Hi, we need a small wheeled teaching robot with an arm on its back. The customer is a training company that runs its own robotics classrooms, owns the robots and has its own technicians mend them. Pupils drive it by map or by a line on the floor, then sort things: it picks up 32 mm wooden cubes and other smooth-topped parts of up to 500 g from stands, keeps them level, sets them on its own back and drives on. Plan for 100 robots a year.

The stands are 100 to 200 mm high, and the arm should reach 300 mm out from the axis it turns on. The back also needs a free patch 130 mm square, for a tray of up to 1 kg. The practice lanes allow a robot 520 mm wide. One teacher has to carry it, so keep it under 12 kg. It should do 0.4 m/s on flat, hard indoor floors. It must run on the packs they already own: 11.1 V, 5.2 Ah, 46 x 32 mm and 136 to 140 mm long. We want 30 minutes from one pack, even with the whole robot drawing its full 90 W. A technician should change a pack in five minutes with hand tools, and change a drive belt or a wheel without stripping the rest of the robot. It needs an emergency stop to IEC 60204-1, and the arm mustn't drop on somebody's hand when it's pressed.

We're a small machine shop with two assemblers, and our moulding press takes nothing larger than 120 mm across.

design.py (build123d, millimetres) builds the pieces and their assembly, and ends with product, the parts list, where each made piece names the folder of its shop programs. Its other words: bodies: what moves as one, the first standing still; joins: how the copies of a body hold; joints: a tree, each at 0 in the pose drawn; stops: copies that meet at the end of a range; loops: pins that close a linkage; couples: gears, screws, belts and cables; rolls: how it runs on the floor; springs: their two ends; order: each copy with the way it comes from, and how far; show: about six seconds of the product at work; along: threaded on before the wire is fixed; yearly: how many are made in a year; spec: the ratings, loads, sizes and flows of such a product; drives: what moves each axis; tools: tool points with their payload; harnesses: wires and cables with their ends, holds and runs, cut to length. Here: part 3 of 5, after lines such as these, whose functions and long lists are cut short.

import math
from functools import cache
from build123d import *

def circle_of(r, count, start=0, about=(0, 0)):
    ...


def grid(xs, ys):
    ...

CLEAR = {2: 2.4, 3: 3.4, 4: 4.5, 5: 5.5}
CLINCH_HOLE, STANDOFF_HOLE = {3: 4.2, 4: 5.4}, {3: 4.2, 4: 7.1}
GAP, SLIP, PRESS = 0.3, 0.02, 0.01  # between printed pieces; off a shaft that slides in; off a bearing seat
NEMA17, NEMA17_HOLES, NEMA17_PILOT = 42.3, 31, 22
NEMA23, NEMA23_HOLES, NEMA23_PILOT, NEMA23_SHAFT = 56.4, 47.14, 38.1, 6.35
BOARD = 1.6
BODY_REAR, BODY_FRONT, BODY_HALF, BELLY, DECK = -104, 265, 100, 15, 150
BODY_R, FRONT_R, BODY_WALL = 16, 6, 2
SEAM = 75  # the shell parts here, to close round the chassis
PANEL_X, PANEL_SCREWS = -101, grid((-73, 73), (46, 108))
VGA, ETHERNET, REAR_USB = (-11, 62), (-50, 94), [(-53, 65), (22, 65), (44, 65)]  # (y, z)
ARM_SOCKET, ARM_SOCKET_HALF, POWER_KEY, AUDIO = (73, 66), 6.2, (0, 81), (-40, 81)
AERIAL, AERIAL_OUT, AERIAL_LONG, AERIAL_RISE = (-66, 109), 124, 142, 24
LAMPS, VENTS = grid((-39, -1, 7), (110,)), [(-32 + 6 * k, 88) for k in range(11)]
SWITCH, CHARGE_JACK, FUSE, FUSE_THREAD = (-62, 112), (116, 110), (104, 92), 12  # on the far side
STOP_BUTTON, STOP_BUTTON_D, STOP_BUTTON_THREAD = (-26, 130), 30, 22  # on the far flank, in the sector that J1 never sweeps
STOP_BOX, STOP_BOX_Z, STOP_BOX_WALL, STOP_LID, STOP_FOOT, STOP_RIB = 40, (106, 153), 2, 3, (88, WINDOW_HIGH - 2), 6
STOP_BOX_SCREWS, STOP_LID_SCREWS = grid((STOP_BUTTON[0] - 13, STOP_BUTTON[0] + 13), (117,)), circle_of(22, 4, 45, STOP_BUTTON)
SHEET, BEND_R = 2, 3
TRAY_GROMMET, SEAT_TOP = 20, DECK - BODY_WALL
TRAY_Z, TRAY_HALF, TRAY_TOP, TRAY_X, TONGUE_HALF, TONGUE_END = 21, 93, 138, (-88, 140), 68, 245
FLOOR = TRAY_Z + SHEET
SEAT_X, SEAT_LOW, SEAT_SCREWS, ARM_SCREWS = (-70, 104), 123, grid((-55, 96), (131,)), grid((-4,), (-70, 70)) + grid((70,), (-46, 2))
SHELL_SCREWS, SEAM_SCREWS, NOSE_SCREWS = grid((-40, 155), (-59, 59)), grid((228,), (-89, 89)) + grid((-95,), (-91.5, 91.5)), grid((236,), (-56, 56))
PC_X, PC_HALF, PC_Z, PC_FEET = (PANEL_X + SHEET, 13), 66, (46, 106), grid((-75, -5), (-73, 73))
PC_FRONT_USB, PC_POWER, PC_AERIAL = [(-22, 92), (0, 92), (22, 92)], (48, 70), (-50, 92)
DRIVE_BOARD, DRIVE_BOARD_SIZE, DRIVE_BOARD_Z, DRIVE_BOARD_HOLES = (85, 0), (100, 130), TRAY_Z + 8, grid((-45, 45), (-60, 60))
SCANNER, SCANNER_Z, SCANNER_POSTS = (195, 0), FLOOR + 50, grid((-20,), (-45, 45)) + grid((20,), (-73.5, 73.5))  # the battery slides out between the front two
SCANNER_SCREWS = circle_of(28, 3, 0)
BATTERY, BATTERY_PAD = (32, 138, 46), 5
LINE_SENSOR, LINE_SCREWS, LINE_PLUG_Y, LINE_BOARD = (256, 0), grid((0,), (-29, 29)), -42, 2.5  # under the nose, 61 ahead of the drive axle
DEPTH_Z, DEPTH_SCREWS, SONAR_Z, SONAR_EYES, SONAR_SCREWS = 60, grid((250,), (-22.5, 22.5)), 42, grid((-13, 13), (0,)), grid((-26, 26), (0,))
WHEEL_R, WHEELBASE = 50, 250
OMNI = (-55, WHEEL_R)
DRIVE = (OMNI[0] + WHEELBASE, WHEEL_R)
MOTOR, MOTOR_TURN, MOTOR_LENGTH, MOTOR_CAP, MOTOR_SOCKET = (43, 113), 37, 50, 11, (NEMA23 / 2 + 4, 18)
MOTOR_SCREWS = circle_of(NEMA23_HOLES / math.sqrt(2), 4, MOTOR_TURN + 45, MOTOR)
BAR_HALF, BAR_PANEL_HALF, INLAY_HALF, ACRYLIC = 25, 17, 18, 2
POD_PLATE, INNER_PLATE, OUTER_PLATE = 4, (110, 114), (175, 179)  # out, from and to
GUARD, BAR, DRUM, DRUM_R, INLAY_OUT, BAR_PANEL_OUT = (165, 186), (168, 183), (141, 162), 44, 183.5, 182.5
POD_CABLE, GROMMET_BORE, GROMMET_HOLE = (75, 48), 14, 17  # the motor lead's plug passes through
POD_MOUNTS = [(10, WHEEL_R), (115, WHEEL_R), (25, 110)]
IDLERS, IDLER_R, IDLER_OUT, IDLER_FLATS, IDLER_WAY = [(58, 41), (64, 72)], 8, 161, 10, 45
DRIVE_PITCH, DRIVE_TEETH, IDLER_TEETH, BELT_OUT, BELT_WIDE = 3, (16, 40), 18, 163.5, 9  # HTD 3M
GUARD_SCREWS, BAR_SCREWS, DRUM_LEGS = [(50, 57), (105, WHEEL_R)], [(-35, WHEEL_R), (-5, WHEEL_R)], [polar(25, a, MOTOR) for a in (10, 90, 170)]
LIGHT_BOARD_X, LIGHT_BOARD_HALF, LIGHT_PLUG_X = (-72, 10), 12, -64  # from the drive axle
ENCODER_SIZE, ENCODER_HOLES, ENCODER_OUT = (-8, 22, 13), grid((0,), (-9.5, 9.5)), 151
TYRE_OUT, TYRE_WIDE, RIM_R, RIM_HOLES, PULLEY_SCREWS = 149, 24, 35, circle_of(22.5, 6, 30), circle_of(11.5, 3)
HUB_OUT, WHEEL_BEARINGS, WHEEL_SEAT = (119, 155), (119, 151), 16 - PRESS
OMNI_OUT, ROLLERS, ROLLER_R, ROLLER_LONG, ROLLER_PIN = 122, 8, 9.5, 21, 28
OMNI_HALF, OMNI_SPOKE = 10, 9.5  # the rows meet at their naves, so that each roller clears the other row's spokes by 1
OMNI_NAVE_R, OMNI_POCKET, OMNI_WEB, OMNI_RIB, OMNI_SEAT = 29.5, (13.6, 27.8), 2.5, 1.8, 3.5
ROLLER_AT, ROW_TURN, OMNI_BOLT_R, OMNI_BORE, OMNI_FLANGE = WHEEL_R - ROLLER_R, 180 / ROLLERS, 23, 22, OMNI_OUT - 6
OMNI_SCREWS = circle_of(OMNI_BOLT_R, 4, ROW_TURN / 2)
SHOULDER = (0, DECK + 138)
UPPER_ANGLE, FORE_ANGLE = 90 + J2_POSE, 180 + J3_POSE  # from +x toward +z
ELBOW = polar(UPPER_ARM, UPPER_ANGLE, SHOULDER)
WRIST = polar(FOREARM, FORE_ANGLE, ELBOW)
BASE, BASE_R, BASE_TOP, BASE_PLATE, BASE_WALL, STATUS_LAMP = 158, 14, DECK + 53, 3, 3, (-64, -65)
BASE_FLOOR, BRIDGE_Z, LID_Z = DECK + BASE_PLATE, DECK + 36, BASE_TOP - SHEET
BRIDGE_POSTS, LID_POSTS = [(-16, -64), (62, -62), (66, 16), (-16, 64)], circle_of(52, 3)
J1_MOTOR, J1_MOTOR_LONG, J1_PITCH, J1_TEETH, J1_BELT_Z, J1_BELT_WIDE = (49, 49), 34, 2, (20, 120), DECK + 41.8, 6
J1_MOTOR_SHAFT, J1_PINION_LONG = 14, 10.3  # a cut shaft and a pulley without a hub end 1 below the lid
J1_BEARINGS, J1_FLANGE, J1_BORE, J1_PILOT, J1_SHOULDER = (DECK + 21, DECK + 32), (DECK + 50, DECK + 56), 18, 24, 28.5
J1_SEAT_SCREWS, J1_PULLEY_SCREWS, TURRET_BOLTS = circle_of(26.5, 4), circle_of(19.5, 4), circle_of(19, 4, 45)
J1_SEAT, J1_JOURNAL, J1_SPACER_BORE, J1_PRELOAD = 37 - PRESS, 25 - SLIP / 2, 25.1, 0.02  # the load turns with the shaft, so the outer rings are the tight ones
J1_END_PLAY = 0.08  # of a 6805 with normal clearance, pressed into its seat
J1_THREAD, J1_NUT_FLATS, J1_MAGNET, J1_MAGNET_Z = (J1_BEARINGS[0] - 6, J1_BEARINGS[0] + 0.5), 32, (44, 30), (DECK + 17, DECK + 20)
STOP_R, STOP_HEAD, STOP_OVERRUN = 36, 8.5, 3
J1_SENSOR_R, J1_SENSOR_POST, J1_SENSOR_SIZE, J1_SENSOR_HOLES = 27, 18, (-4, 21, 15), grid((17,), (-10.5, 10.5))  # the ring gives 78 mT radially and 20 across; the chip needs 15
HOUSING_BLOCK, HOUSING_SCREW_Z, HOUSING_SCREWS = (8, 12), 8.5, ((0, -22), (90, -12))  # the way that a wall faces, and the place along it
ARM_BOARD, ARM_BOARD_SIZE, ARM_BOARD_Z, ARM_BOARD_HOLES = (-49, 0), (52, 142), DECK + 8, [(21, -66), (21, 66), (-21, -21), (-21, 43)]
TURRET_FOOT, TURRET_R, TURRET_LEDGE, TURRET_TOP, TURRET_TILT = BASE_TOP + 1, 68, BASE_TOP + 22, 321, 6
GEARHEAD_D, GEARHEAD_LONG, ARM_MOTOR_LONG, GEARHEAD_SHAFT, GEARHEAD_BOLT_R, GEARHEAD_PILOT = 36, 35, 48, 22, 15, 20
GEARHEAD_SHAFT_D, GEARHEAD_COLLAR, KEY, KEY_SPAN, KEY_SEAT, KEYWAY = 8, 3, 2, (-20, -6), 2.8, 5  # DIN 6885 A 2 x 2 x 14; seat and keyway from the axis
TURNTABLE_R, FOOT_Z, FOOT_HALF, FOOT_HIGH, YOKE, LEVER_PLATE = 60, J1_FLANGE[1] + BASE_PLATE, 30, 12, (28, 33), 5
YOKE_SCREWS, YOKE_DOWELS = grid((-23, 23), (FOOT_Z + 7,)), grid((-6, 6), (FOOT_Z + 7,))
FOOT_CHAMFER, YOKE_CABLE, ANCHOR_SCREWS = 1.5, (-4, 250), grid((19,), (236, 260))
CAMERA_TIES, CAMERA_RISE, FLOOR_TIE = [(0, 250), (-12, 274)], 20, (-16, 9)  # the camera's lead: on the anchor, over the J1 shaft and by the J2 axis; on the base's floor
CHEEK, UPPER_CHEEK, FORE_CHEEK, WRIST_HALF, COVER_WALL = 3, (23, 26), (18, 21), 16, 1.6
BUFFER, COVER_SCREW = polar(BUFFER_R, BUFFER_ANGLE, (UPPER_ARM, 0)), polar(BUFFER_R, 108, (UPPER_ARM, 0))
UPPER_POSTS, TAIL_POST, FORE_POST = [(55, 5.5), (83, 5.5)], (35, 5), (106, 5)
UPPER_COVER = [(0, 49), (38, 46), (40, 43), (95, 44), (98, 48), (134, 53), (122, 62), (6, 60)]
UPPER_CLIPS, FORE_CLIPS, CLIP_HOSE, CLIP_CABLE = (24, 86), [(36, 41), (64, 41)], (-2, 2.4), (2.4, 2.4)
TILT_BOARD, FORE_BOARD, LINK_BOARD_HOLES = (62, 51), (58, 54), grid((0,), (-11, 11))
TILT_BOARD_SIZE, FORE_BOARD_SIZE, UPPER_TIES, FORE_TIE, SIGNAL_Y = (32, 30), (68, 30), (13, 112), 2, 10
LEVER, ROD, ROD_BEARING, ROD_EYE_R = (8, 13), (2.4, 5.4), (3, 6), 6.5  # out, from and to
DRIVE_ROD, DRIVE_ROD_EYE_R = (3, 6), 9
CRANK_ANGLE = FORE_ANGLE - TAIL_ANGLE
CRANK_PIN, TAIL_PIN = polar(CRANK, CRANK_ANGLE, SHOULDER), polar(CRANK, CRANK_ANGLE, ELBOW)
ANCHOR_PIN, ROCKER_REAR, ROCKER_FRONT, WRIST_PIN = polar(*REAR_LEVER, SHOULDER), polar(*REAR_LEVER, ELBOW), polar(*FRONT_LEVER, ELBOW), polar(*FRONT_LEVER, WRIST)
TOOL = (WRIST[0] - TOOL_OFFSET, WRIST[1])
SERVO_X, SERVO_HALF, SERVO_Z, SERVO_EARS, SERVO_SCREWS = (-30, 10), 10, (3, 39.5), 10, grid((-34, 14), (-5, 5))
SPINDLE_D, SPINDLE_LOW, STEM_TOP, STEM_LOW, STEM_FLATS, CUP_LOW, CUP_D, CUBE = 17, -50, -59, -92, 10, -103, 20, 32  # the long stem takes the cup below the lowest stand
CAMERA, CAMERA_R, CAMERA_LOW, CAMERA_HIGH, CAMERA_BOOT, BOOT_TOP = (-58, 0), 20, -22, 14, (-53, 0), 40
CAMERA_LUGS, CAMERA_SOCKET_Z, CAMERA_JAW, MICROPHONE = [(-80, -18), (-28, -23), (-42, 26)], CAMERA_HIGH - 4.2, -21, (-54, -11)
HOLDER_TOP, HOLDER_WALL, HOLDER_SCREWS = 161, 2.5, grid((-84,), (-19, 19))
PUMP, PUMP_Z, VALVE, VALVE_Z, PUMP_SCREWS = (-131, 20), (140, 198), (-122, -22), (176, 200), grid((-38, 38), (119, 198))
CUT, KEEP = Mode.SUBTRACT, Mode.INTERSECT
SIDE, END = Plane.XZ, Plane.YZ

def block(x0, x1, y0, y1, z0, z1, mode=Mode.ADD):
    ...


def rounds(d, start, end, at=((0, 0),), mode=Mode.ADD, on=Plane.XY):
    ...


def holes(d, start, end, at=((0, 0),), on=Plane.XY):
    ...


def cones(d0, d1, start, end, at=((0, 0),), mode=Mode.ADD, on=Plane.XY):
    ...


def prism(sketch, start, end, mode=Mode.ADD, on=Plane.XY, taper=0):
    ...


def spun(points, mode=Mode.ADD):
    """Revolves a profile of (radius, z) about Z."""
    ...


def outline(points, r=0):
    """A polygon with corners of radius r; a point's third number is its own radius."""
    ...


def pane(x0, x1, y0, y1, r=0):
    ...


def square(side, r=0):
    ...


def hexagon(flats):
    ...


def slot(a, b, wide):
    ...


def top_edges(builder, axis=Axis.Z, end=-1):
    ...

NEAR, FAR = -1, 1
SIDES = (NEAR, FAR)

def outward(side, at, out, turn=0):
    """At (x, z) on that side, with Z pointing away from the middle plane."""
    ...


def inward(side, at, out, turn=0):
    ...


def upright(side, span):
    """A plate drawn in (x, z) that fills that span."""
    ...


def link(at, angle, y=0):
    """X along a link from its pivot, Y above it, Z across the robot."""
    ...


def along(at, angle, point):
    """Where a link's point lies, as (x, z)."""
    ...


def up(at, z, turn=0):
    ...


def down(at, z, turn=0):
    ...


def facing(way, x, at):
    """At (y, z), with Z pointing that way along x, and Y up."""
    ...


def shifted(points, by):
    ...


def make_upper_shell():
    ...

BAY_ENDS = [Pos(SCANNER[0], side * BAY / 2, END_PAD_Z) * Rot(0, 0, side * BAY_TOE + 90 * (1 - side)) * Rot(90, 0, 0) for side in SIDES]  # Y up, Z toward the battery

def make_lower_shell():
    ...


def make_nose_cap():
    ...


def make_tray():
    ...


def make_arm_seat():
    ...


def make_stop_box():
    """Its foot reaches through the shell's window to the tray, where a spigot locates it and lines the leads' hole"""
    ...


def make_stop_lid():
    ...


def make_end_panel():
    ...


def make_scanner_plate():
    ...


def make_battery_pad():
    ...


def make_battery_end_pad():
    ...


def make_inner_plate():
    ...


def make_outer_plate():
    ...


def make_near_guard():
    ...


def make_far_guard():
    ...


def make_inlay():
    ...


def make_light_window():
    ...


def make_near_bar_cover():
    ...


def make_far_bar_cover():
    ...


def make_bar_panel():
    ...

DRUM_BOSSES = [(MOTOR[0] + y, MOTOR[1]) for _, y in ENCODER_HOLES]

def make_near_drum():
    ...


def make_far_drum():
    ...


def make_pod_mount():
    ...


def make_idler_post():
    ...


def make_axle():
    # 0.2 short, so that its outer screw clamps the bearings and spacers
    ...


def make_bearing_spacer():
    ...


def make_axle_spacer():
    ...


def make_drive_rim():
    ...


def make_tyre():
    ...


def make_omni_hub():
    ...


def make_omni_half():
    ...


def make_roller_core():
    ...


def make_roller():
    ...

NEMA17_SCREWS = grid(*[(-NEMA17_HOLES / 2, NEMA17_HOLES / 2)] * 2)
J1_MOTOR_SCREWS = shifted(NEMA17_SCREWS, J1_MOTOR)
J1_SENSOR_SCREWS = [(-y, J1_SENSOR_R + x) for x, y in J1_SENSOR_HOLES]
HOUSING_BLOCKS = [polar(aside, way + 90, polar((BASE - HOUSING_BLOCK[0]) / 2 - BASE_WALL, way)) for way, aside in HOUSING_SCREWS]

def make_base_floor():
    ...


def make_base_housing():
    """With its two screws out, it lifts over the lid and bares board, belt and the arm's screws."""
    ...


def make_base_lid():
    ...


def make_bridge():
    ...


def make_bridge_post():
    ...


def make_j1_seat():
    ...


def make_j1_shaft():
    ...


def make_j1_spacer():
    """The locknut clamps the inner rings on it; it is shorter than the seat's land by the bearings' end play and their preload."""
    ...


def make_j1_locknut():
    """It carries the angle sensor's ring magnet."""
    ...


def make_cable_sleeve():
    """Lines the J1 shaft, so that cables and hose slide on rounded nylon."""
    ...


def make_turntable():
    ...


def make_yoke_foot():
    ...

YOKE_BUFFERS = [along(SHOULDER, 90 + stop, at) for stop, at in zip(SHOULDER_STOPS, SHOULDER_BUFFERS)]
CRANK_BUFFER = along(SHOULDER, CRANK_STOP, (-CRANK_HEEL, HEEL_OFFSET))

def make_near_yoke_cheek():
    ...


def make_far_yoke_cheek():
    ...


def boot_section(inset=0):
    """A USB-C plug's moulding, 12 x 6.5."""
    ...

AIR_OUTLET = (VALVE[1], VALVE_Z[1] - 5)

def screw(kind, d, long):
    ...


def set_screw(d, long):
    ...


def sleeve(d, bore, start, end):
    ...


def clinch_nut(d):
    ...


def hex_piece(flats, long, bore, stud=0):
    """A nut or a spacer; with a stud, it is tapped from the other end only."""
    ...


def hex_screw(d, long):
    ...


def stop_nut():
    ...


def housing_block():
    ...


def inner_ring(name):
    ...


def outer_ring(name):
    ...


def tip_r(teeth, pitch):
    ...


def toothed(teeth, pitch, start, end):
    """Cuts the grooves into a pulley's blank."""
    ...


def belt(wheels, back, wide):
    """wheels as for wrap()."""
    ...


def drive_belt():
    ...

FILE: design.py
def j1_belt():
    return belt([(J1_MOTOR, tip_r(J1_TEETH[0], J1_PITCH)), ((0, 0), tip_r(J1_TEETH[1], J1_PITCH))], 0.7, J1_BELT_WIDE)


SHAFT_END = OUTER_PLATE[1] - 21
PULLEY_FACE = (BELT_OUT - 0.5, BELT_OUT + BELT_WIDE + 0.5)


def motor_pulley():
    with BuildPart() as p:
        rounds(2 * tip_r(DRIVE_TEETH[0], DRIVE_PITCH), *PULLEY_FACE)
        rounds(18, SHAFT_END, PULLEY_FACE[0])
        rounds(18, PULLEY_FACE[1], PULLEY_FACE[1] + 1)
        holes(NEMA23_SHAFT + SLIP, SHAFT_END, OUTER_PLATE[1])
        holes(3, 0, 9, [(0, SHAFT_END + 2.5)], END)
        toothed(DRIVE_TEETH[0], DRIVE_PITCH, *PULLEY_FACE)
    return p.part


def wheel_pulley():
    with BuildPart() as p:
        rounds(2 * tip_r(DRIVE_TEETH[1], DRIVE_PITCH), *PULLEY_FACE)
        rounds(30, HUB_OUT[1], PULLEY_FACE[0])
        for z in (PULLEY_FACE[0] - 1, PULLEY_FACE[1]):
            rounds(42, z, z + 1)
        holes(16.05, HUB_OUT[1], OUTER_PLATE[0])
        holes(CLEAR[3], HUB_OUT[1], OUTER_PLATE[0], PULLEY_SCREWS)
        holes(5.9, HUB_OUT[1] + 14, OUTER_PLATE[0], PULLEY_SCREWS)
        toothed(DRIVE_TEETH[1], DRIVE_PITCH, *PULLEY_FACE)
    return p.part


def idler_wheel(teeth=0):
    r = tip_r(teeth, DRIVE_PITCH) if teeth else IDLER_R
    with BuildPart() as p:
        rounds(2 * r, *PULLEY_FACE)
        for z in (PULLEY_FACE[0] - 1, PULLEY_FACE[1]):
            rounds(2 * r + 3, z, z + 1)
        holes(8.1, IDLER_OUT, OUTER_PLATE[0])
        if teeth:
            toothed(teeth, DRIVE_PITCH, *PULLEY_FACE)
    return p.part


J1_PULLEY_FACE = (-0.5, J1_BELT_WIDE + 0.5)


def j1_motor_pulley():
    """Its set screw lies below the roots of the teeth."""
    ends = [(J1_BELT_WIDE + way * J1_PINION_LONG) / 2 for way in (-1, 1)]
    with BuildPart() as p:
        rounds(2 * tip_r(J1_TEETH[0], J1_PITCH), *J1_PULLEY_FACE)
        for face, end in zip(J1_PULLEY_FACE, ends):
            rounds(16, face, end)
        holes(5 + SLIP, *ends)
        holes(3, 0, 8, [(0, J1_BELT_WIDE / 2)], END)
        toothed(J1_TEETH[0], J1_PITCH, *J1_PULLEY_FACE)
    return p.part


def j1_pulley():
    top = J1_FLANGE[0] - J1_BELT_Z
    with BuildPart() as p:
        rounds(2 * tip_r(J1_TEETH[1], J1_PITCH), *J1_PULLEY_FACE)
        for z in (J1_PULLEY_FACE[0] - 0.8, J1_PULLEY_FACE[1]):
            rounds(79, z, z + 0.8)
        rounds(50, J1_PULLEY_FACE[1], top)
        holes(J1_SHOULDER + 0.05, -2, top)
        holes(CLEAR[3], -2, top, J1_PULLEY_SCREWS)
        holes(6, -2, top - 5, J1_PULLEY_SCREWS)
        toothed(J1_TEETH[1], J1_PITCH, *J1_PULLEY_FACE)
    return p.part


def motor_square(side, corner):
    with BuildSketch() as s:
        Rectangle(side, side)
        chamfer(s.vertices(), corner)
    return s.sketch


def flatted_shaft(d, start, end, flat):
    """A motor's moving part; its flat looks along +X."""
    with BuildPart() as p:
        rounds(d, start, end)
        block(d / 2 - 0.5, d, -d, d, *flat, CUT)
    return p.part


def shaft_key(wide=KEY):
    with BuildPart() as p:
        prism(slot((0, KEY_SPAN[0] + KEY / 2), (0, KEY_SPAN[1] - KEY / 2), wide), KEY_SEAT, KEY_SEAT + KEY, on=END)
    return p.part


def gearhead_shaft():
    """Its key looks along +X."""
    with BuildPart() as p:
        rounds(GEARHEAD_SHAFT_D, -GEARHEAD_SHAFT, 24.9)
        chamfer(top_edges(p, end=0), 0.6)
        rounds(GEARHEAD_SHAFT_D + 3, -GEARHEAD_COLLAR, -2.2)
        add(shaft_key(KEY - PRESS), mode=CUT)  # a P9 seat
    return p.part


def drive_motor():
    bolts = grid(*[(-NEMA23_HOLES / 2, NEMA23_HOLES / 2)] * 2)
    with BuildPart() as p:
        with BuildSketch() as stack:
            Rectangle(NEMA23, NEMA23)
            with GridLocations(NEMA23, NEMA23, 2, 2):
                RectangleRounded(19, 19, 5, mode=CUT)
            fillet([v for v in stack.vertices() if max(abs(v.X), abs(v.Y)) > NEMA23 / 2 - 0.1], 2.5)
        prism(stack.sketch, 0, MOTOR_LENGTH)
        chamfer(top_edges(p), 1)
        for z in (MOTOR_CAP, MOTOR_LENGTH - MOTOR_CAP):  # the end caps' seams
            prism(square(NEMA23 + 1) - offset(stack.sketch, -0.4, mode=Mode.PRIVATE), z - 0.3, z + 0.3, CUT)
        block(0, MOTOR_SOCKET[0], -8, 8, MOTOR_SOCKET[1] - 4, MOTOR_SOCKET[1] + 4)  # its socket
        prism(square(NEMA23, 4), 0, 5)
        rounds(NEMA23_PILOT, -1.6, 0)
        holes(5, 0, 5, bolts)
        holes(NEMA23_SHAFT + 0.1, -2, 40)
    return p.part


def j1_motor():
    with BuildPart() as p:
        prism(motor_square(NEMA17, 4), -J1_MOTOR_LONG, 0)
        rounds(NEMA17_PILOT, 0, 2)
        block(-NEMA17 / 2 - 5, 0, -8, 8, 2 - J1_MOTOR_LONG, 9 - J1_MOTOR_LONG)
        holes(5.1, -J1_MOTOR_LONG, 2)
        holes(3, -4.5, 0, NEMA17_SCREWS)
    return p.part


ARM_MOTOR_END = GEARHEAD_LONG + ARM_MOTOR_LONG
ARM_MOTOR_SOCKET = (0, -NEMA17 / 2 - 2.8, ARM_MOTOR_END - 10)


def arm_motor():
    with BuildPart() as p:
        prism(square(NEMA17, 5), ARM_MOTOR_END - 10, ARM_MOTOR_END)
        chamfer(top_edges(p), 0.8)
        prism(motor_square(NEMA17 - 0.4, 5), GEARHEAD_LONG, ARM_MOTOR_END - 10)
        prism(square(NEMA17, 5), GEARHEAD_LONG - 5, GEARHEAD_LONG + 7)
        rounds(GEARHEAD_D, 0, GEARHEAD_LONG)
        rounds(GEARHEAD_PILOT - SLIP, -2, 0)
        block(-8, 8, -NEMA17 / 2 - 5.6, 0, ARM_MOTOR_SOCKET[2], ARM_MOTOR_END - 1)
        holes(8.1, -2, 25)
        holes(3, 0, 6, circle_of(GEARHEAD_BOLT_R, 4, 45))
        holes(8, ARM_MOTOR_END - 1.5, ARM_MOTOR_END)
        holes(5.5, ARM_MOTOR_END - 1.5, ARM_MOTOR_END, NEMA17_SCREWS)
    return p.part


def servo():
    with BuildPart() as p:
        prism(pane(*SERVO_X, -SERVO_HALF, SERVO_HALF, 1.5), *SERVO_Z)
        chamfer(top_edges(p), 0.8)
        prism(pane(SERVO_X[0] - 7, SERVO_X[1] + 7, -9, 9, 1.5), SERVO_EARS, SERVO_EARS + 2.5)
        holes(2.8, 0, 20, SERVO_SCREWS)
        holes(6, SERVO_Z[0], 12)
    return p.part


COUPLING_SCREW_Z = -7


def servo_coupling():
    with BuildPart() as p:
        spun([(4, -11), (5.2, -11), (5.2, -10.3), (9.3, -10.3), (9.3, -4), (8, -2.5), (5, -2.5), (5, 2.3), (2.95, 2.3), (2.95, -3.5), (4, -3.5)])
        holes(3, 0, 10, [(0, COUPLING_SCREW_Z)], SIDE)
    return p.part


def plug_nose(mode=Mode.ADD):
    """A USB-C shell with its two side latches."""
    x, tip = CAMERA_BOOT[0], CAMERA_SOCKET_Z - 6.5
    prism(boot_section(2), tip, CAMERA_SOCKET_Z, mode)
    prism(outline([(x - 3.8, tip + 0.5), (x + 3.8, tip + 0.5), (x + 4.4, tip + 2.5), (x - 4.4, tip + 2.5)]), -0.5, 0.5, mode, SIDE)


def wrist_camera():
    with BuildPart() as p:
        rounds(2 * CAMERA_R - 4.3, CAMERA_LOW + 2, CAMERA_SOCKET_Z, [CAMERA])
        rounds(14, CAMERA_LOW, 0, [CAMERA])
        holes(9, CAMERA_LOW, CAMERA_LOW + 1, [CAMERA])
        plug_nose(CUT)
    return p.part


def camera_plug():
    with BuildPart() as p:
        plug_nose()
        prism(boot_section(), CAMERA_SOCKET_Z, CAMERA_HIGH + 7)
        loft([Pos(0, 0, CAMERA_HIGH + 7) * boot_section(), Pos(*CAMERA_BOOT, BOOT_TOP) * slot((-0.4, 0), (0.4, 0), 5)])
    return p.part


BARB_LONG = 9


def barb():
    with BuildPart() as p:
        prism(hexagon(5.5), 0, 3)
        rounds(3, -3, BARB_LONG)
        holes(1.6, -3, BARB_LONG)
    return p.part


def blanking_plug():
    with BuildPart() as p:
        prism(hexagon(5.5), 0, 3)
        rounds(3, -3, 0)
    return p.part


def computer():
    with BuildPart() as p:
        prism(pane(-PC_HALF, PC_HALF, *PC_Z, 3), *PC_X, on=END)
        for x, _ in PC_FEET[::2]:
            block(x - 8, x + 8, -80, 80, PC_Z[0], PC_Z[0] + 2)
        holes(CLEAR[4], *PC_Z, PC_FEET)
        for k in range(-7, 8):
            block(PC_X[0] + 3, PC_X[1] - 3, 8 * k - 2.5, 8 * k + 2.5, PC_Z[1] - 4, PC_Z[1], CUT)
        y, z = VGA
        prism(outline([(y - 7, z - 4), (y + 7, z - 4), (y + 8.4, z + 4), (y - 8.4, z + 4)], 2), PC_X[0] - 6, PC_X[0], on=END)
        holes(1.1, PC_X[0] - 6, PC_X[0] - 2, [(y + 2.3 * i + 0.6 * (-1) ** j, z + 2 * j) for i in range(-2, 3) for j in (-1, 0, 1)], END)
        rounds(5, PC_X[0] - 6, PC_X[0], [(y - 12.5, z), (y + 12.5, z)], on=END)
        holes(2.8, PC_X[0] - 6, PC_X[0], [(y - 12.5, z), (y + 12.5, z)], END)
        block(PC_X[0], PC_X[0] + 14, ETHERNET[0] - 6, ETHERNET[0] + 6, ETHERNET[1] - 5, ETHERNET[1] + 5, CUT)
        for y, z in REAR_USB:
            for dz in (-4.2, 4.2):
                block(PC_X[0], PC_X[0] + 12, y - 6.3, y + 6.3, z + dz - 2.6, z + dz + 2.6, CUT)
        for y, z in PC_FRONT_USB:
            block(PC_X[1] - 12, PC_X[1], y - 6.3, y + 6.3, z - 2.6, z + 2.6, CUT)
        holes(6, PC_X[1] - 10, PC_X[1], [PC_POWER, PC_AERIAL], END)
        rounds(8, PANEL_X - 1, PC_X[0], [POWER_KEY], on=END)
        holes(3.6, PC_X[0], PC_X[0] + 14, [AUDIO], END)
    return p.part


def battery():
    with BuildPart() as p:
        Box(*BATTERY, align=(Align.CENTER, Align.CENTER, Align.MIN))
        fillet(p.edges().filter_by(Axis.Y), 3)
        prism(pane(0, BATTERY[0] / 2 + 25, -12, 12, 4), 31, 32)  # its pull strap
    return p.part


def scanner_base():
    with BuildPart() as p:
        rounds(72, 0, 21)
        holes(20.1, 8, 21)
        holes(3, 0, 6, SCANNER_SCREWS)
        block(-37, -34, -8, 8, 5, 15, CUT)
    return p.part


def scanner_head():
    with BuildPart() as p:
        rounds(65, 21.5, 41)
        fillet(top_edges(p), 2)
        rounds(20, 8.1, 22)
        holes(9, 26, 33, [(-11, 33), (11, 33)], END)
    return p.part


def depth_camera():
    with BuildPart() as p:
        prism(pane(-45, 45, DEPTH_Z, DEPTH_Z + 25, 8), BODY_FRONT - 25.5, BODY_FRONT - 0.5, on=END)
        holes(9, BODY_FRONT - 1.5, BODY_FRONT, grid((-32, -16, 10, 32), (DEPTH_Z + 12.5,)), END)
        holes(3, DEPTH_Z, DEPTH_Z + 5, DEPTH_SCREWS)
    return p.part


def sonar():
    with BuildPart() as p:
        prism(pane(-29, 29, -10, 10, 2), -BOARD, 0)
        rounds(16, 0, 12, SONAR_EYES)
        holes(13, 11, 12, SONAR_EYES)
        holes(CLEAR[2], -BOARD, 0, SONAR_SCREWS)
        block(-5, 5, -2.3, 2.3, -7.6, 0)
    return p.part


def line_sensor():
    """Its face is 6.5 above the floor."""
    with BuildPart() as p:
        prism(pane(-4.5, 6.5, -50, 50, 2), -LINE_BOARD, 0)
        block(-3, 3, -20, 20, -LINE_BOARD - 6, 0)
        block(-2.3, 2.3, LINE_PLUG_Y - 6, LINE_PLUG_Y + 6, 0, 6)
        holes(CLEAR[3], -LINE_BOARD, 0, LINE_SCREWS)
    return p.part


def stop_button():
    head, neck = STOP_BUTTON_D / 2, STOP_BUTTON_THREAD / 2
    with BuildPart() as p:
        spun([(0, -30), (neck - 0.6, -30), (neck - 0.6, -12), (neck, -12), (neck, 0), (head - 0.5, 0), (head - 0.5, 6, 1), (neck - 2, 6), (neck - 2, 14), (head, 14), (head, 23, 4), (0, 25)])
        for x in (-4, 4):
            block(x - 0.4, x + 0.4, -2.4, 2.4, -36, -30)
    return p.part

def fuse_holder():
    r = FUSE_THREAD / 2
    with BuildPart() as p:
        spun([(0, -24), (r - 0.5, -24), (r - 0.5, -9), (r, -9), (r, 0), (r + 1.5, 0), (r + 1.5, 2.5), (r, 2.5), (r, 12, 1), (0, 12)])
        block(-4, 4, -0.6, 0.6, 10.5, 12, CUT)
        for x in (-3.5, 3.5):
            block(x - 0.4, x + 0.4, -2.4, 2.4, -30, -24)
    return p.part


def rocker_switch():
    with BuildPart() as p:
        block(-9.5, 9.5, -6.35, 6.35, -11, 0)
        block(-10.5, 10.5, -7.5, 7.5, 0, 2)
        prism(outline([(-8, 2), (8, 2), (8, 5), (-8, 3)]), -5, 5, on=SIDE)
        for x in (-3.5, 3.5):
            block(x - 0.4, x + 0.4, -2.4, 2.4, -17.1, -11)
    return p.part


@cache
def power_jack():
    with BuildPart() as p:
        spun([(0, -13), (3.25, -13), (3.25, -8), (4, -8), (4, 0), (5, 0), (5, 2), (2.9, 2), (2.9, -7.5), (1, -7.5), (1, 1), (0, 1)])
    return p.part


@cache
def panel_lamp():
    with BuildPart() as p:
        spun([(0, -9), (2.5, -9), (2.5, 0), (3.2, 0), (3.2, 0.8), (1.5, 2), (0, 2.3)])
    return p.part


def aerial_socket():
    with BuildPart() as p:
        prism(hexagon(8), -SHEET - 2, -SHEET)
        rounds(6.35, -SHEET, 10)
        rounds(4, -10, 0)
    return p.part


def aerial():
    knee = AERIAL_OUT - TRAY_HALF
    with BuildPart() as p:
        cones(10, 8.5, -4, AERIAL_LONG, [(0, knee)], on=END)
        fillet(top_edges(p, Axis.X) + top_edges(p, Axis.X, 0), 3)
        rounds(9, 5, 15)
        rounds(7, 5, knee)
        holes(6.35, 5, 10)
    return p.part


def grommet():
    bore, r = GROMMET_BORE / 2, GROMMET_HOLE / 2
    with BuildPart() as p:
        spun([(bore, -1.5), (r + 0.8, -1.5), (r + 0.8, 0), (r, 0), (r, ACRYLIC), (r + 2.5, ACRYLIC), (r + 2, ACRYLIC + 2.5, 1.5), (bore, ACRYLIC + 2.5, 1)])
    return p.part


def tray_grommet():
    r = TRAY_GROMMET / 2
    with BuildPart() as p:
        spun([(r - 2, -1.5, 1), (r + 1.5, -1.5), (r + 1.5, 0), (r, 0), (r, SHEET), (r + 1, SHEET), (r + 1, SHEET + 1.5), (r - 2, SHEET + 1.5, 1)])
    return p.part


def light_pipe():
    with BuildPart() as p:
        rounds(3, -40, 0)
        cones(4.2, 3, 0, 0.8)
    return p.part


def cable_clip():
    with BuildPart() as p:
        prism(outline([(-4.8, 0), (4.8, 0), (4.8, 4.8, 2), (-4.8, 4.8, 2)]), -4, 4, on=END)
        for d, at in ((4, CLIP_HOSE), (3, CLIP_CABLE)):
            holes(d, -4, 4, [at], END)
    return p.part


def tie_mount():
    with BuildPart() as p:
        prism(square(10, 1), 0, 1)
        block(-3.5, 3.5, -2, 2, 1, 3.6)
        block(-1.8, 1.8, -2, 2, 1, 2.6, CUT)
    return p.part


PUMP_PORTS = [(PUMP[0], PUMP[1] - 6), (PUMP[0], PUMP[1] + 6)]


def air_pump():
    with BuildPart() as p:
        rounds(27, *PUMP_Z, [PUMP])
        chamfer(top_edges(p), 1.5)
        rounds(3, PUMP_Z[0] - 6, PUMP_Z[0], PUMP_PORTS)
        holes(1.8, PUMP_Z[0] - 6, PUMP_Z[0] + 4, PUMP_PORTS)
    return p.part


def air_valve():
    x, y = VALVE
    with BuildPart() as p:
        block(x - 8, x + 8, y - 6.5, y + 6.5, *VALVE_Z)
        rounds(3, VALVE_Z[0] - 6, VALVE_Z[0], [VALVE])
        rounds(3, x, x + 13, [AIR_OUTLET], on=END)
        holes(1.8, VALVE_Z[0] - 6, AIR_OUTLET[1] + 1, [VALVE])
        holes(1.7, x, x + 13, [AIR_OUTLET], END)
    return p.part


@cache
def panel_socket(across=3.5, half=5, wings=False):
    with BuildPart() as p:
        block(-across, across, -half, half, -6, 0)
        block(-across - 0.8, across + 0.8, -half - 0.8, half + 0.8, 0, 3)
        block(0.6 - across, across - 0.6, 1.2 - half, half - 1.2, -2, 3, CUT)
        if wings:
            prism(outline([(-half, -5.5), (half, -5.5), (half + 0.7, -SHEET), (-half - 0.7, -SHEET)]), -2, 2, on=END)
    return p.part


def cube():
    with BuildPart() as p:
        Box(CUBE, CUBE, CUBE, align=(Align.CENTER, Align.CENTER, Align.MAX))
        chamfer(p.edges(), 0.6)
    return p.part


# ================================================================ Bare circuit boards
def bare_board(x0, x1, half, corner, screws, d, thick=BOARD):
    with BuildPart() as p:
        prism(pane(x0, x1, -half, half, corner), 0, thick)
        holes(d, 0, thick, screws)
    return p.part


BOARDS = {  # x from and to, half width, corner, holes, their size, thickness
    "drive": (-DRIVE_BOARD_SIZE[0] / 2, DRIVE_BOARD_SIZE[0] / 2, DRIVE_BOARD_SIZE[1] / 2, 3, DRIVE_BOARD_HOLES, 3.2, BOARD),
    "arm": (-ARM_BOARD_SIZE[0] / 2, ARM_BOARD_SIZE[0] / 2, ARM_BOARD_SIZE[1] / 2, 4, ARM_BOARD_HOLES, 3.2, BOARD),
    "encoder": (*ENCODER_SIZE, 2, ENCODER_HOLES, 2.4, BOARD),
    "J1 sensor": (*J1_SENSOR_SIZE, 2, J1_SENSOR_HOLES, 3.2, BOARD),
    "light": (*LIGHT_BOARD_X, LIGHT_BOARD_HALF, 5, [(0, 0)], 8.4, 1),
    "tilt": (-TILT_BOARD_SIZE[0] / 2, TILT_BOARD_SIZE[0] / 2, TILT_BOARD_SIZE[1] / 2, 2, LINK_BOARD_HOLES, 2.4, BOARD),
    "forearm": (-FORE_BOARD_SIZE[0] / 2, FORE_BOARD_SIZE[0] / 2, FORE_BOARD_SIZE[1] / 2, 2, LINK_BOARD_HOLES, 2.4, BOARD),
}
LINK_POWER, LINK_DATA, J1_SENSOR_NETS = "LINK_12V GND", "SDA SCL SERVO KEY", "+3V3 GND J1_SCK J1_MISO J1_SELECT J1_MOSI"
ARM_SIGNALS = f"{LINK_POWER} {LINK_DATA}"


def make_drive_board():
    return bare_board(*BOARDS["drive"])


def make_arm_board():
    return bare_board(*BOARDS["arm"])


def make_encoder_board():
    return bare_board(*BOARDS["encoder"])


def make_j1_sensor_board():
    return bare_board(*BOARDS["J1 sensor"])


def make_light_board():
    return bare_board(*BOARDS["light"])


def make_tilt_board():
    return bare_board(*BOARDS["tilt"])


def make_forearm_board():
    return bare_board(*BOARDS["forearm"])


# ================================================================ Assembly
def copies(piece, places):
    return [place * piece for place in places]


def both(points, out, way=outward, turn=0):
    """Places on the near side, then the same on the far side."""
    return [way(side, at, out, turn) for side in SIDES for at in points]


def ups(points, z):
    return [up(at, z) for at in points]


def downs(points, z):
    return [down(at, z) for at in points]


UPPER, FORE, CRANKED = link(SHOULDER, UPPER_ANGLE), link(ELBOW, FORE_ANGLE), link(SHOULDER, CRANK_ANGLE)
AT_TOOL, POD, FLIP = Pos(TOOL[0], 0, TOOL[1]), outward(NEAR, (0, 0), 0), Rot(180, 0, 0)
TILT_PLACE, FORE_PLACE = UPPER * Pos(*TILT_BOARD) * Rot(-90, 0, 0), FORE * Pos(*FORE_BOARD) * Rot(-90, 0, 0)
ROWS = [outward(side, OMNI, OMNI_OUT + OMNI_HALF * (2 * row + 1)) * Rot(0, 0, row * ROW_TURN) for side in SIDES for row in (0, 1)]
ROLLER_PLACES = [row * Rot(0, 0, ROW_TURN * (2 * k + 1)) * Pos(ROLLER_AT, 0, 0) * Rot(90, 0, 0) for row in ROWS for k in range(ROLLERS)]
ARM_MOTORS = [outward(side, SHOULDER, YOKE[1], 90 * (1 + side) - TURRET_TILT) for side in SIDES]
DRIVE_MOTORS = both([MOTOR], OUTER_PLATE[1], turn=MOTOR_TURN - 90)
GEARHEAD_SHAFTS = [outward(side, SHOULDER, YOKE[1], angle - 90) for side, angle in zip(SIDES, (UPPER_ANGLE, CRANK_ANGLE))]
DRIVE_ROD_ENDS, ROD_ENDS = [CRANK_PIN, TAIL_PIN], [ANCHOR_PIN, ROCKER_REAR, ROCKER_FRONT, WRIST_PIN]
CROWN = Line(UPPER_COVER[-1], UPPER_COVER[-2])
CLIPS = [UPPER * Pos(CROWN @ (u / CROWN.length)) * Rot(0, 0, CROWN.tangent_angle_at(0)) * Pos(0, 0, -10) * Rot(-90, 0, 0) for u in UPPER_CLIPS]
CLIPS += [FORE * down(at, -FORE_CHEEK[1]) for at in FORE_CLIPS] + [up((HOLDER_SCREWS[0][0], 0), DECK + 3)]
TIE_MOUNTS = [*ups([(0, 22), (2, -28)], BASE_FLOOR), inward(NEAR, (YOKE_CABLE[0], 232), YOKE[0], 90)]
SHOULDER_TIE = inward(NEAR, CAMERA_TIES[1], LEVER[0], CAMERA_RISE)
TIE_MOUNTS += [up(FLOOR_TIE, BASE_FLOOR), inward(NEAR, CAMERA_TIES[0], LEVER[0], 90), SHOULDER_TIE]
SONAR_PLACE = facing(1, BODY_FRONT - 12, (0, SONAR_Z))

if __name__ == "__main__":
    wheel_bearings = [outward(side, at, out) for side in SIDES for at in (OMNI, DRIVE) for out in WHEEL_BEARINGS]
    link_bearings = both([ELBOW], UPPER_CHEEK[0] - 1) + both([WRIST], WRIST_HALF + 1, inward) + [inward(NEAR, ELBOW, LEVER[1] + 1)]
    link_bearings += [inward(FAR, at, DRIVE_ROD[1] + 1) for at in DRIVE_ROD_ENDS]
    rod_bearings = [inward(NEAR, at, ROD_BEARING[1]) for at in ROD_ENDS]
    hubs = [UPPER * Pos(0, 0, -UPPER_CHEEK[0]), CRANKED * Pos(0, 0, LEVER[1])]
    drive_board_holes, arm_board_holes = shifted(DRIVE_BOARD_HOLES, DRIVE_BOARD), shifted(ARM_BOARD_HOLES, ARM_BOARD)
    scanner_posts = shifted(SCANNER_POSTS, SCANNER)
    housing_blocks = [up(at, BASE_FLOOR, way) for at, (way, _) in zip(HOUSING_BLOCKS, HOUSING_SCREWS)]
    buffer, cover_screw, *upper_posts = [along(SHOULDER, UPPER_ANGLE, at) for at in (BUFFER, COVER_SCREW, *UPPER_POSTS)]
    tail_post, fore_post = [along(ELBOW, FORE_ANGLE, at) for at in (TAIL_POST, FORE_POST)]
    assembly = Compound(children=[
        Location() * make_tray(),  # Tray-1
        Location() * make_arm_seat(),  # Arm seat-1
        Location() * make_upper_shell(),  # Upper shell-1
        Location() * make_lower_shell(),  # Lower shell-1
        Location() * make_nose_cap(),  # Nose cap-1
        END.offset(PANEL_X).location * make_end_panel(),  # End panel-1
        *copies(clinch_nut(3), ups(SHELL_SCREWS, FLOOR)),  # Tray nut
        *copies(clinch_nut(4), both(SEAT_SCREWS, TRAY_HALF - 2 * SHEET, inward)),  # Seat nut
        *copies(sleeve(STANDOFF_HOLE[4], 4, 0, SHEET + BODY_WALL), ups(ARM_SCREWS, SEAT_TOP - SHEET)),  # Seat standoff
        Location() * make_stop_box(),  # Stop box-1
        Location() * make_stop_lid(),  # Stop lid-1
        up(STOP_BUTTON, STOP_BOX_Z[1] + STOP_LID) * stop_button(),  # Stop button-1
        down(STOP_BUTTON, STOP_BOX_Z[1]) * hex_piece(27, 4, STOP_BUTTON_THREAD),  # Stop button nut-1
        *copies(screw("TAPPING", 2.9, 9.5), ups(STOP_LID_SCREWS, STOP_BOX_Z[1] + STOP_LID)),  # Stop lid screw
        *copies(screw("TAPPING", 2.9, 13), [inward(FAR, at, TRAY_HALF - SHEET) for at in STOP_BOX_SCREWS]),  # Stop box screw
        *copies(screw("ISO7380", 4, 8), both(SEAT_SCREWS, TRAY_HALF)),  # Seat screw
        *copies(screw("ISO7380", 3, 8), downs(SHELL_SCREWS, TRAY_Z - 3.5)),  # Shell screw
        *copies(screw("TAPPING", 2.9, 9.5), downs(SEAM_SCREWS, SEAM - 2.5)),  # Seam screw
        *copies(sleeve(4, 3, -4, 0), downs(NOSE_SCREWS, FLOOR)),  # Nose insert
        *copies(screw("ISO7380", 3, 10), downs(NOSE_SCREWS, TRAY_Z - 3.5)),  # Nose screw
        *copies(sleeve(4, 3, -4, 0), [facing(-1, PANEL_X + SHEET, at) for at in PANEL_SCREWS]),  # Panel insert
        *copies(screw("ISO7380", 3, 6), [facing(-1, PANEL_X, at) for at in PANEL_SCREWS]),  # Panel screw
        Location() * computer(),  # Computer-1
        *copies(sleeve(STANDOFF_HOLE[4], 4, 0, PC_Z[0] - TRAY_Z), ups(PC_FEET, TRAY_Z)),  # Computer standoff
        *copies(screw("ISO7380", 4, 8), ups(PC_FEET, PC_Z[0] + 2)),  # Computer screw
        up(DRIVE_BOARD, DRIVE_BOARD_Z) * make_drive_board(),  # Drive board-1
        *copies(sleeve(STANDOFF_HOLE[3], 3, 0, 8), ups(drive_board_holes, TRAY_Z) + ups(arm_board_holes, DECK)),  # Board standoff
        *copies(screw("ISO7380", 3, 6), ups(drive_board_holes, DRIVE_BOARD_Z + BOARD) + ups(arm_board_holes, ARM_BOARD_Z + BOARD)),  # Board screw
        up(SCANNER, FLOOR) * battery(),  # Battery-1
        up(SCANNER, SCANNER_Z - BATTERY_PAD) * make_battery_pad(),  # Battery pad-1
        *copies(make_battery_end_pad(), BAY_ENDS),  # Battery end pad
        *copies(hex_piece(5.5, SCANNER_Z - FLOOR, 3), ups(scanner_posts, FLOOR)),  # Scanner post
        *copies(screw("ISO7380", 3, 8), downs(scanner_posts, TRAY_Z) + ups(scanner_posts, SCANNER_Z + SHEET)),  # Scanner post screw
        up(SCANNER, SCANNER_Z) * make_scanner_plate(),  # Scanner plate-1
        up(SCANNER, SCANNER_Z + SHEET) * scanner_base(),  # Scanner base-1
        up(SCANNER, SCANNER_Z + SHEET) * scanner_head(),  # Scanner head-1
        *copies(screw("ISO7380", 3, 6), downs(shifted(SCANNER_SCREWS, SCANNER), SCANNER_Z)),  # Scanner screw
        Location() * depth_camera(),  # Depth camera-1
        *copies(screw("ISO7380", 3, 6), downs(DEPTH_SCREWS, DEPTH_Z - 3)),  # Depth camera screw
        SONAR_PLACE * sonar(),  # Sonar-1
        *copies(screw("TAPPING", 2.2, 6.5), [SONAR_PLACE * down(at, -BOARD) for at in SONAR_SCREWS]),  # Sonar screw
        up(LINE_SENSOR, BELLY) * line_sensor(),  # Line sensor-1
        *copies(screw("TAPPING", 2.9, 9.5), downs(shifted(LINE_SCREWS, LINE_SENSOR), BELLY - LINE_BOARD)),  # Line sensor screw
        outward(FAR, SWITCH, TRAY_HALF) * rocker_switch(),  # Main switch-1
        outward(FAR, CHARGE_JACK, TRAY_HALF) * power_jack(),  # Power jack-1
        inward(FAR, CHARGE_JACK, TRAY_HALF - SHEET) * hex_piece(10, 2, 8),  # Jack nut-1
        outward(FAR, FUSE, TRAY_HALF) * fuse_holder(),  # Fuse holder-1
        inward(FAR, FUSE, TRAY_HALF - SHEET) * hex_piece(14, 3, FUSE_THREAD),  # Fuse holder nut-1
        facing(-1, PANEL_X, ARM_SOCKET) * panel_socket(ARM_SOCKET_HALF, ARM_SOCKET_HALF, wings=True),  # Arm socket-1
        *copies(panel_lamp(), [outward(NEAR, LAMPS[0], TRAY_HALF)]),  # Red lamp
        *copies(panel_lamp(), [outward(NEAR, at, TRAY_HALF) for at in LAMPS[1:]]),  # Green lamp
        outward(NEAR, AERIAL, TRAY_HALF) * aerial_socket(),  # Aerial socket-1
        outward(NEAR, AERIAL, TRAY_HALF) * hex_piece(8, 2, 6.35),  # Aerial nut-1
        outward(NEAR, AERIAL, TRAY_HALF, AERIAL_RISE) * aerial(),  # Aerial-1
        *copies(tray_grommet(), both([POD_CABLE], TRAY_HALF, inward)),  # Tray grommet

        *copies(make_inner_plate(), [upright(side, INNER_PLATE) for side in SIDES]),  # Inner plate
        *copies(make_outer_plate(), [upright(side, OUTER_PLATE) for side in SIDES]),  # Outer plate
        *copies(make_pod_mount(), both(POD_MOUNTS, TRAY_HALF)),  # Pod mount
        *copies(screw("ISO7380", 5, 12), both(POD_MOUNTS, INNER_PLATE[1])),  # Mount screw
        *copies(screw("ISO7380", 5, 10), both(POD_MOUNTS, TRAY_HALF - SHEET, inward)),  # Pod screw
        *copies(make_axle(), both([OMNI, DRIVE], INNER_PLATE[1])),  # Axle
        *copies(hex_screw(4, 12), both([OMNI, DRIVE], INNER_PLATE[0], inward)),  # Inner axle screw
        *copies(screw("ISO7380", 4, 12), both([OMNI, DRIVE], OUTER_PLATE[1])),  # Outer axle screw
        *copies(inner_ring("688"), wheel_bearings),  # Wheel bearing inner
        *copies(outer_ring("688"), wheel_bearings),  # Wheel bearing outer
        *copies(make_bearing_spacer(), both([OMNI, DRIVE], WHEEL_BEARINGS[0] + 5)),  # Bearing spacer
        *copies(make_axle_spacer(), both([OMNI, DRIVE], WHEEL_BEARINGS[1] + 5)),  # Axle spacer
        *copies(make_idler_post(), both(IDLERS, INNER_PLATE[1])),  # Idler post
        *copies(sleeve(10, 5.3, 0, 1), both(IDLERS, INNER_PLATE[0], inward)),  # Idler washer
        *copies(hex_screw(5, 12), both(IDLERS, INNER_PLATE[0] - 1, inward)),  # Idler post screw
        *copies(sleeve(8, 5.1, IDLER_OUT, OUTER_PLATE[0]), both(IDLERS[:1], 0)),  # Toothed idler sleeve
        *copies(idler_wheel(IDLER_TEETH), both(IDLERS[:1], 0)),  # Toothed idler
        *copies(sleeve(8, 5.1, IDLER_OUT, OUTER_PLATE[0]), both(IDLERS[1:], 0)),  # Idler sleeve
        *copies(idler_wheel(), both(IDLERS[1:], 0)),  # Idler
        *copies(hex_screw(5, 25), both(IDLERS[:1], OUTER_PLATE[1], turn=IDLER_WAY)),  # Tension screw
        *copies(screw("ISO7380", 5, 25), both(IDLERS[1:], OUTER_PLATE[1])),  # Idler screw
        *copies(drive_motor(), DRIVE_MOTORS),  # Drive motor
        *copies(flatted_shaft(NEMA23_SHAFT, -21, 39.9, (-21, -6)), both([MOTOR], OUTER_PLATE[1])),  # Drive rotor
        *copies(screw("ISO4762", 4, 10), both(MOTOR_SCREWS, OUTER_PLATE[1] + 5)),  # Drive motor screw
        *copies(motor_pulley(), both([MOTOR], 0)),  # Motor pulley
        *copies(set_screw(3, 6), [at * Pos(NEMA23_SHAFT / 2 + 5.5, 0, 0) * Rot(0, 90, 0) for at in both([MOTOR], SHAFT_END + 2.5)]),  # Pulley set screw
        *copies(sleeve(6, 0, 0, 2.5), both([MOTOR], SHAFT_END - 2.5)),  # Encoder magnet
        *copies(drive_belt(), [upright(side, (BELT_OUT, BELT_OUT + BELT_WIDE)) for side in SIDES]),  # Drive belt
        *copies(wheel_pulley(), both([DRIVE], 0)),  # Wheel pulley
        *copies(screw("ISO4762", 3, 20), [wheel * Pos(*at) for wheel in both([DRIVE], HUB_OUT[1] + 14) for at in PULLEY_SCREWS]),  # Wheel pulley screw
        *copies(make_drive_rim(), both([DRIVE], 0)),  # Drive rim
        *copies(make_tyre(), both([DRIVE], TYRE_OUT)),  # Tyre
        *copies(make_omni_hub(), both([OMNI], 0)),  # Omni hub
        *copies(make_omni_half(), [row * way for row in ROWS for way in (FLIP, Location())]),  # Omni half
        *copies(screw("ISO4762", 3, 40), [wheel * Pos(*at) for wheel in both([OMNI], OMNI_OUT + 3 * OMNI_HALF + OMNI_SEAT) for at in OMNI_SCREWS]),  # Omni screw
        *copies(make_roller(), ROLLER_PLACES),  # Roller
        *copies(make_roller_core(), ROLLER_PLACES),  # Roller core
        *copies(sleeve(3, 0, 0, ROLLER_PIN), [at * Pos(0, 0, -ROLLER_PIN / 2) for at in ROLLER_PLACES]),  # Roller pin
        POD * make_near_drum(),  # Near drum-1
        POD * make_far_drum(),  # Far drum-1
        *copies(screw("ISO7380", 3, 6), both(DRUM_LEGS, OUTER_PLATE[0] - 2.5, inward)),  # Drum screw
        *copies(make_encoder_board(), both([MOTOR], ENCODER_OUT, turn=-90)),  # Encoder board
        *copies(screw("TAPPING", 2.2, 6.5), both(DRUM_BOSSES, ENCODER_OUT + BOARD)),  # Encoder screw
        POD * make_near_guard(),  # Near guard-1
        POD * make_far_guard(),  # Far guard-1
        *copies(screw("ISO7380", 3, 6), both(GUARD_SCREWS, OUTER_PLATE[1] + 2)),  # Guard screw
        *copies(make_light_board(), both([DRIVE], OUTER_PLATE[1])),  # Light board
        *copies(make_inlay(), [upright(side, (INLAY_OUT, INLAY_OUT + ACRYLIC)) for side in SIDES]),  # Inlay
        *copies(make_light_window(), [at * Pos(0, -WHEEL_R) for at in both([(0, WHEEL_R)], INLAY_OUT)]),  # Light window
        *copies(grommet(), both([POD_CABLE], INLAY_OUT)),  # Grommet
        POD * make_near_bar_cover(),  # Near bar cover-1
        POD * make_far_bar_cover(),  # Far bar cover-1
        *copies(screw("ISO7380", 3, 6), both(BAR_SCREWS, OUTER_PLATE[1] + 1.6)),  # Bar screw
        *copies(make_bar_panel(), [upright(side, (BAR_PANEL_OUT, BAR_PANEL_OUT + ACRYLIC)) for side in SIDES]),  # Bar panel

        Pos(0, 0, DECK) * make_base_floor(),  # Base floor-1
        *copies(hex_screw(4, 8), ups(ARM_SCREWS, BASE_FLOOR)),  # Arm screw
        *copies(tie_mount(), TIE_MOUNTS),  # Tie mount
        up(ARM_BOARD, ARM_BOARD_Z) * make_arm_board(),  # Arm board-1
        *copies(hex_piece(5.5, J1_SENSOR_POST, 3, 6), downs(J1_SENSOR_SCREWS, BRIDGE_Z)),  # J1 sensor post
        up((0, J1_SENSOR_R), BRIDGE_Z - J1_SENSOR_POST - BOARD, 90) * make_j1_sensor_board(),  # J1 sensor board-1
        *copies(screw("ISO7380", 3, 6), downs(J1_SENSOR_SCREWS, BRIDGE_Z - J1_SENSOR_POST - BOARD)),  # J1 sensor screw
        *copies(make_bridge_post(), ups(BRIDGE_POSTS, BASE_FLOOR)),  # Bridge post
        *copies(housing_block(), housing_blocks),  # Housing block
        *copies(screw("ISO10642", 3, 8), downs(BRIDGE_POSTS + HOUSING_BLOCKS, DECK)),  # Floor screw
        Pos(0, 0, BRIDGE_Z) * make_bridge(),  # Bridge-1
        *copies(screw("ISO7380", 3, 8), ups(BRIDGE_POSTS, BRIDGE_Z + BASE_PLATE)),  # Bridge screw
        Location() * make_j1_seat(),  # J1 seat-1
        *copies(screw("ISO10642", 3, 8), ups(J1_SEAT_SCREWS, BRIDGE_Z + BASE_PLATE)),  # J1 seat screw
        *copies(inner_ring("6805"), [Pos(0, 0, z) for z in J1_BEARINGS]),  # J1 bearing inner
        *copies(outer_ring("6805"), [Pos(0, 0, z) for z in J1_BEARINGS]),  # J1 bearing outer
        Location() * make_j1_shaft(),  # J1 shaft-1
        Pos(0, 0, J1_BEARINGS[0] + 7 + (J1_END_PLAY + J1_PRELOAD) / 2) * make_j1_spacer(),  # J1 spacer-1
        Location() * make_j1_locknut(),  # J1 locknut-1
        Location() * sleeve(*J1_MAGNET, *J1_MAGNET_Z),  # J1 magnet-1
        Location() * make_cable_sleeve(),  # Cable sleeve-1
        Pos(0, 0, J1_BELT_Z) * j1_pulley(),  # J1 pulley-1
        *copies(screw("ISO4762", 3, 10), downs(J1_PULLEY_SCREWS, J1_FLANGE[0] - 5)),  # J1 pulley screw
        up(J1_MOTOR, BRIDGE_Z) * j1_motor(),  # J1 motor-1
        up(J1_MOTOR, BRIDGE_Z) * flatted_shaft(5, 1 - J1_MOTOR_LONG, J1_MOTOR_SHAFT, (2.5, J1_MOTOR_SHAFT)),  # J1 rotor-1
        *copies(hex_screw(3, 6), ups(J1_MOTOR_SCREWS, BRIDGE_Z + BASE_PLATE)),  # J1 motor screw
        up(J1_MOTOR, J1_BELT_Z) * j1_motor_pulley(),  # J1 motor pulley-1
        up(J1_MOTOR, J1_BELT_Z + J1_BELT_WIDE / 2) * Pos(5, 0, 0) * Rot(0, 90, 0) * set_screw(3, 3),  # J1 set screw-1
        Pos(0, 0, J1_BELT_Z) * j1_belt(),  # J1 belt-1
        *copies(hex_piece(5.5, LID_Z - BRIDGE_Z - BASE_PLATE, 3, 6), ups(LID_POSTS, BRIDGE_Z + BASE_PLATE)),  # Lid post
        Location() * make_base_housing(),  # Base housing-1
        *copies(screw("ISO7380", 3, 8), [at * facing(1, HOUSING_BLOCK[0] / 2 + BASE_WALL, (0, HOUSING_SCREW_Z)) for at in housing_blocks]),  # Housing screw
        Pos(0, 0, LID_Z) * make_base_lid(),  # Base lid-1
        up(STATUS_LAMP, BASE_TOP) * light_pipe(),  # Light pipe-1
        *copies(screw("ISO7380", 3, 6), ups(LID_POSTS, BASE_TOP)),  # Lid screw

        Pos(0, 0, J1_FLANGE[1]) * make_turntable(),  # Turntable-1
        down((-STOP_R, 0), J1_FLANGE[1]) * screw("ISO4762", 5, 10),  # Stop screw-1
        up((-STOP_R, 0), FOOT_Z) * stop_nut(),  # Stop nut-1
        Location() * make_yoke_foot(),  # Yoke foot-1
        *copies(screw("ISO4762", 4, 20), ups(TURRET_BOLTS, FOOT_Z + FOOT_HIGH)),  # Turret bolt
        *copies(sleeve(3, 0, 0, 10), both(YOKE_DOWELS, YOKE[0] - 6)),  # Yoke dowel
        upright(NEAR, YOKE) * make_near_yoke_cheek(),  # Near yoke cheek-1
        upright(FAR, YOKE) * make_far_yoke_cheek(),  # Far yoke cheek-1
        *copies(screw("ISO7380", 4, 12), both(YOKE_SCREWS, YOKE[1])),  # Yoke screw
        *copies(arm_motor(), ARM_MOTORS),  # Arm motor
        *copies(gearhead_shaft(), GEARHEAD_SHAFTS),  # Arm motor shaft
        *copies(shaft_key(), GEARHEAD_SHAFTS),  # Shaft key
        *copies(sleeve(8, 3, -5, 0), both(YOKE_BUFFERS, YOKE[0])),  # Shoulder buffer
        *copies(screw("ISO7380", 3, 10), both(YOKE_BUFFERS, YOKE[1])),  # Shoulder buffer screw
        outward(FAR, CRANK_BUFFER, LEVER[1]) * sleeve(8, 3, -5, 0),  # Crank buffer-1
        outward(FAR, CRANK_BUFFER, LEVER[1]) * hex_piece(5.5, YOKE[0] - LEVER[1], 3, 6),  # Crank buffer post-1
        outward(FAR, CRANK_BUFFER, YOKE[1]) * screw("ISO7380", 3, 10),  # Crank buffer screw-1
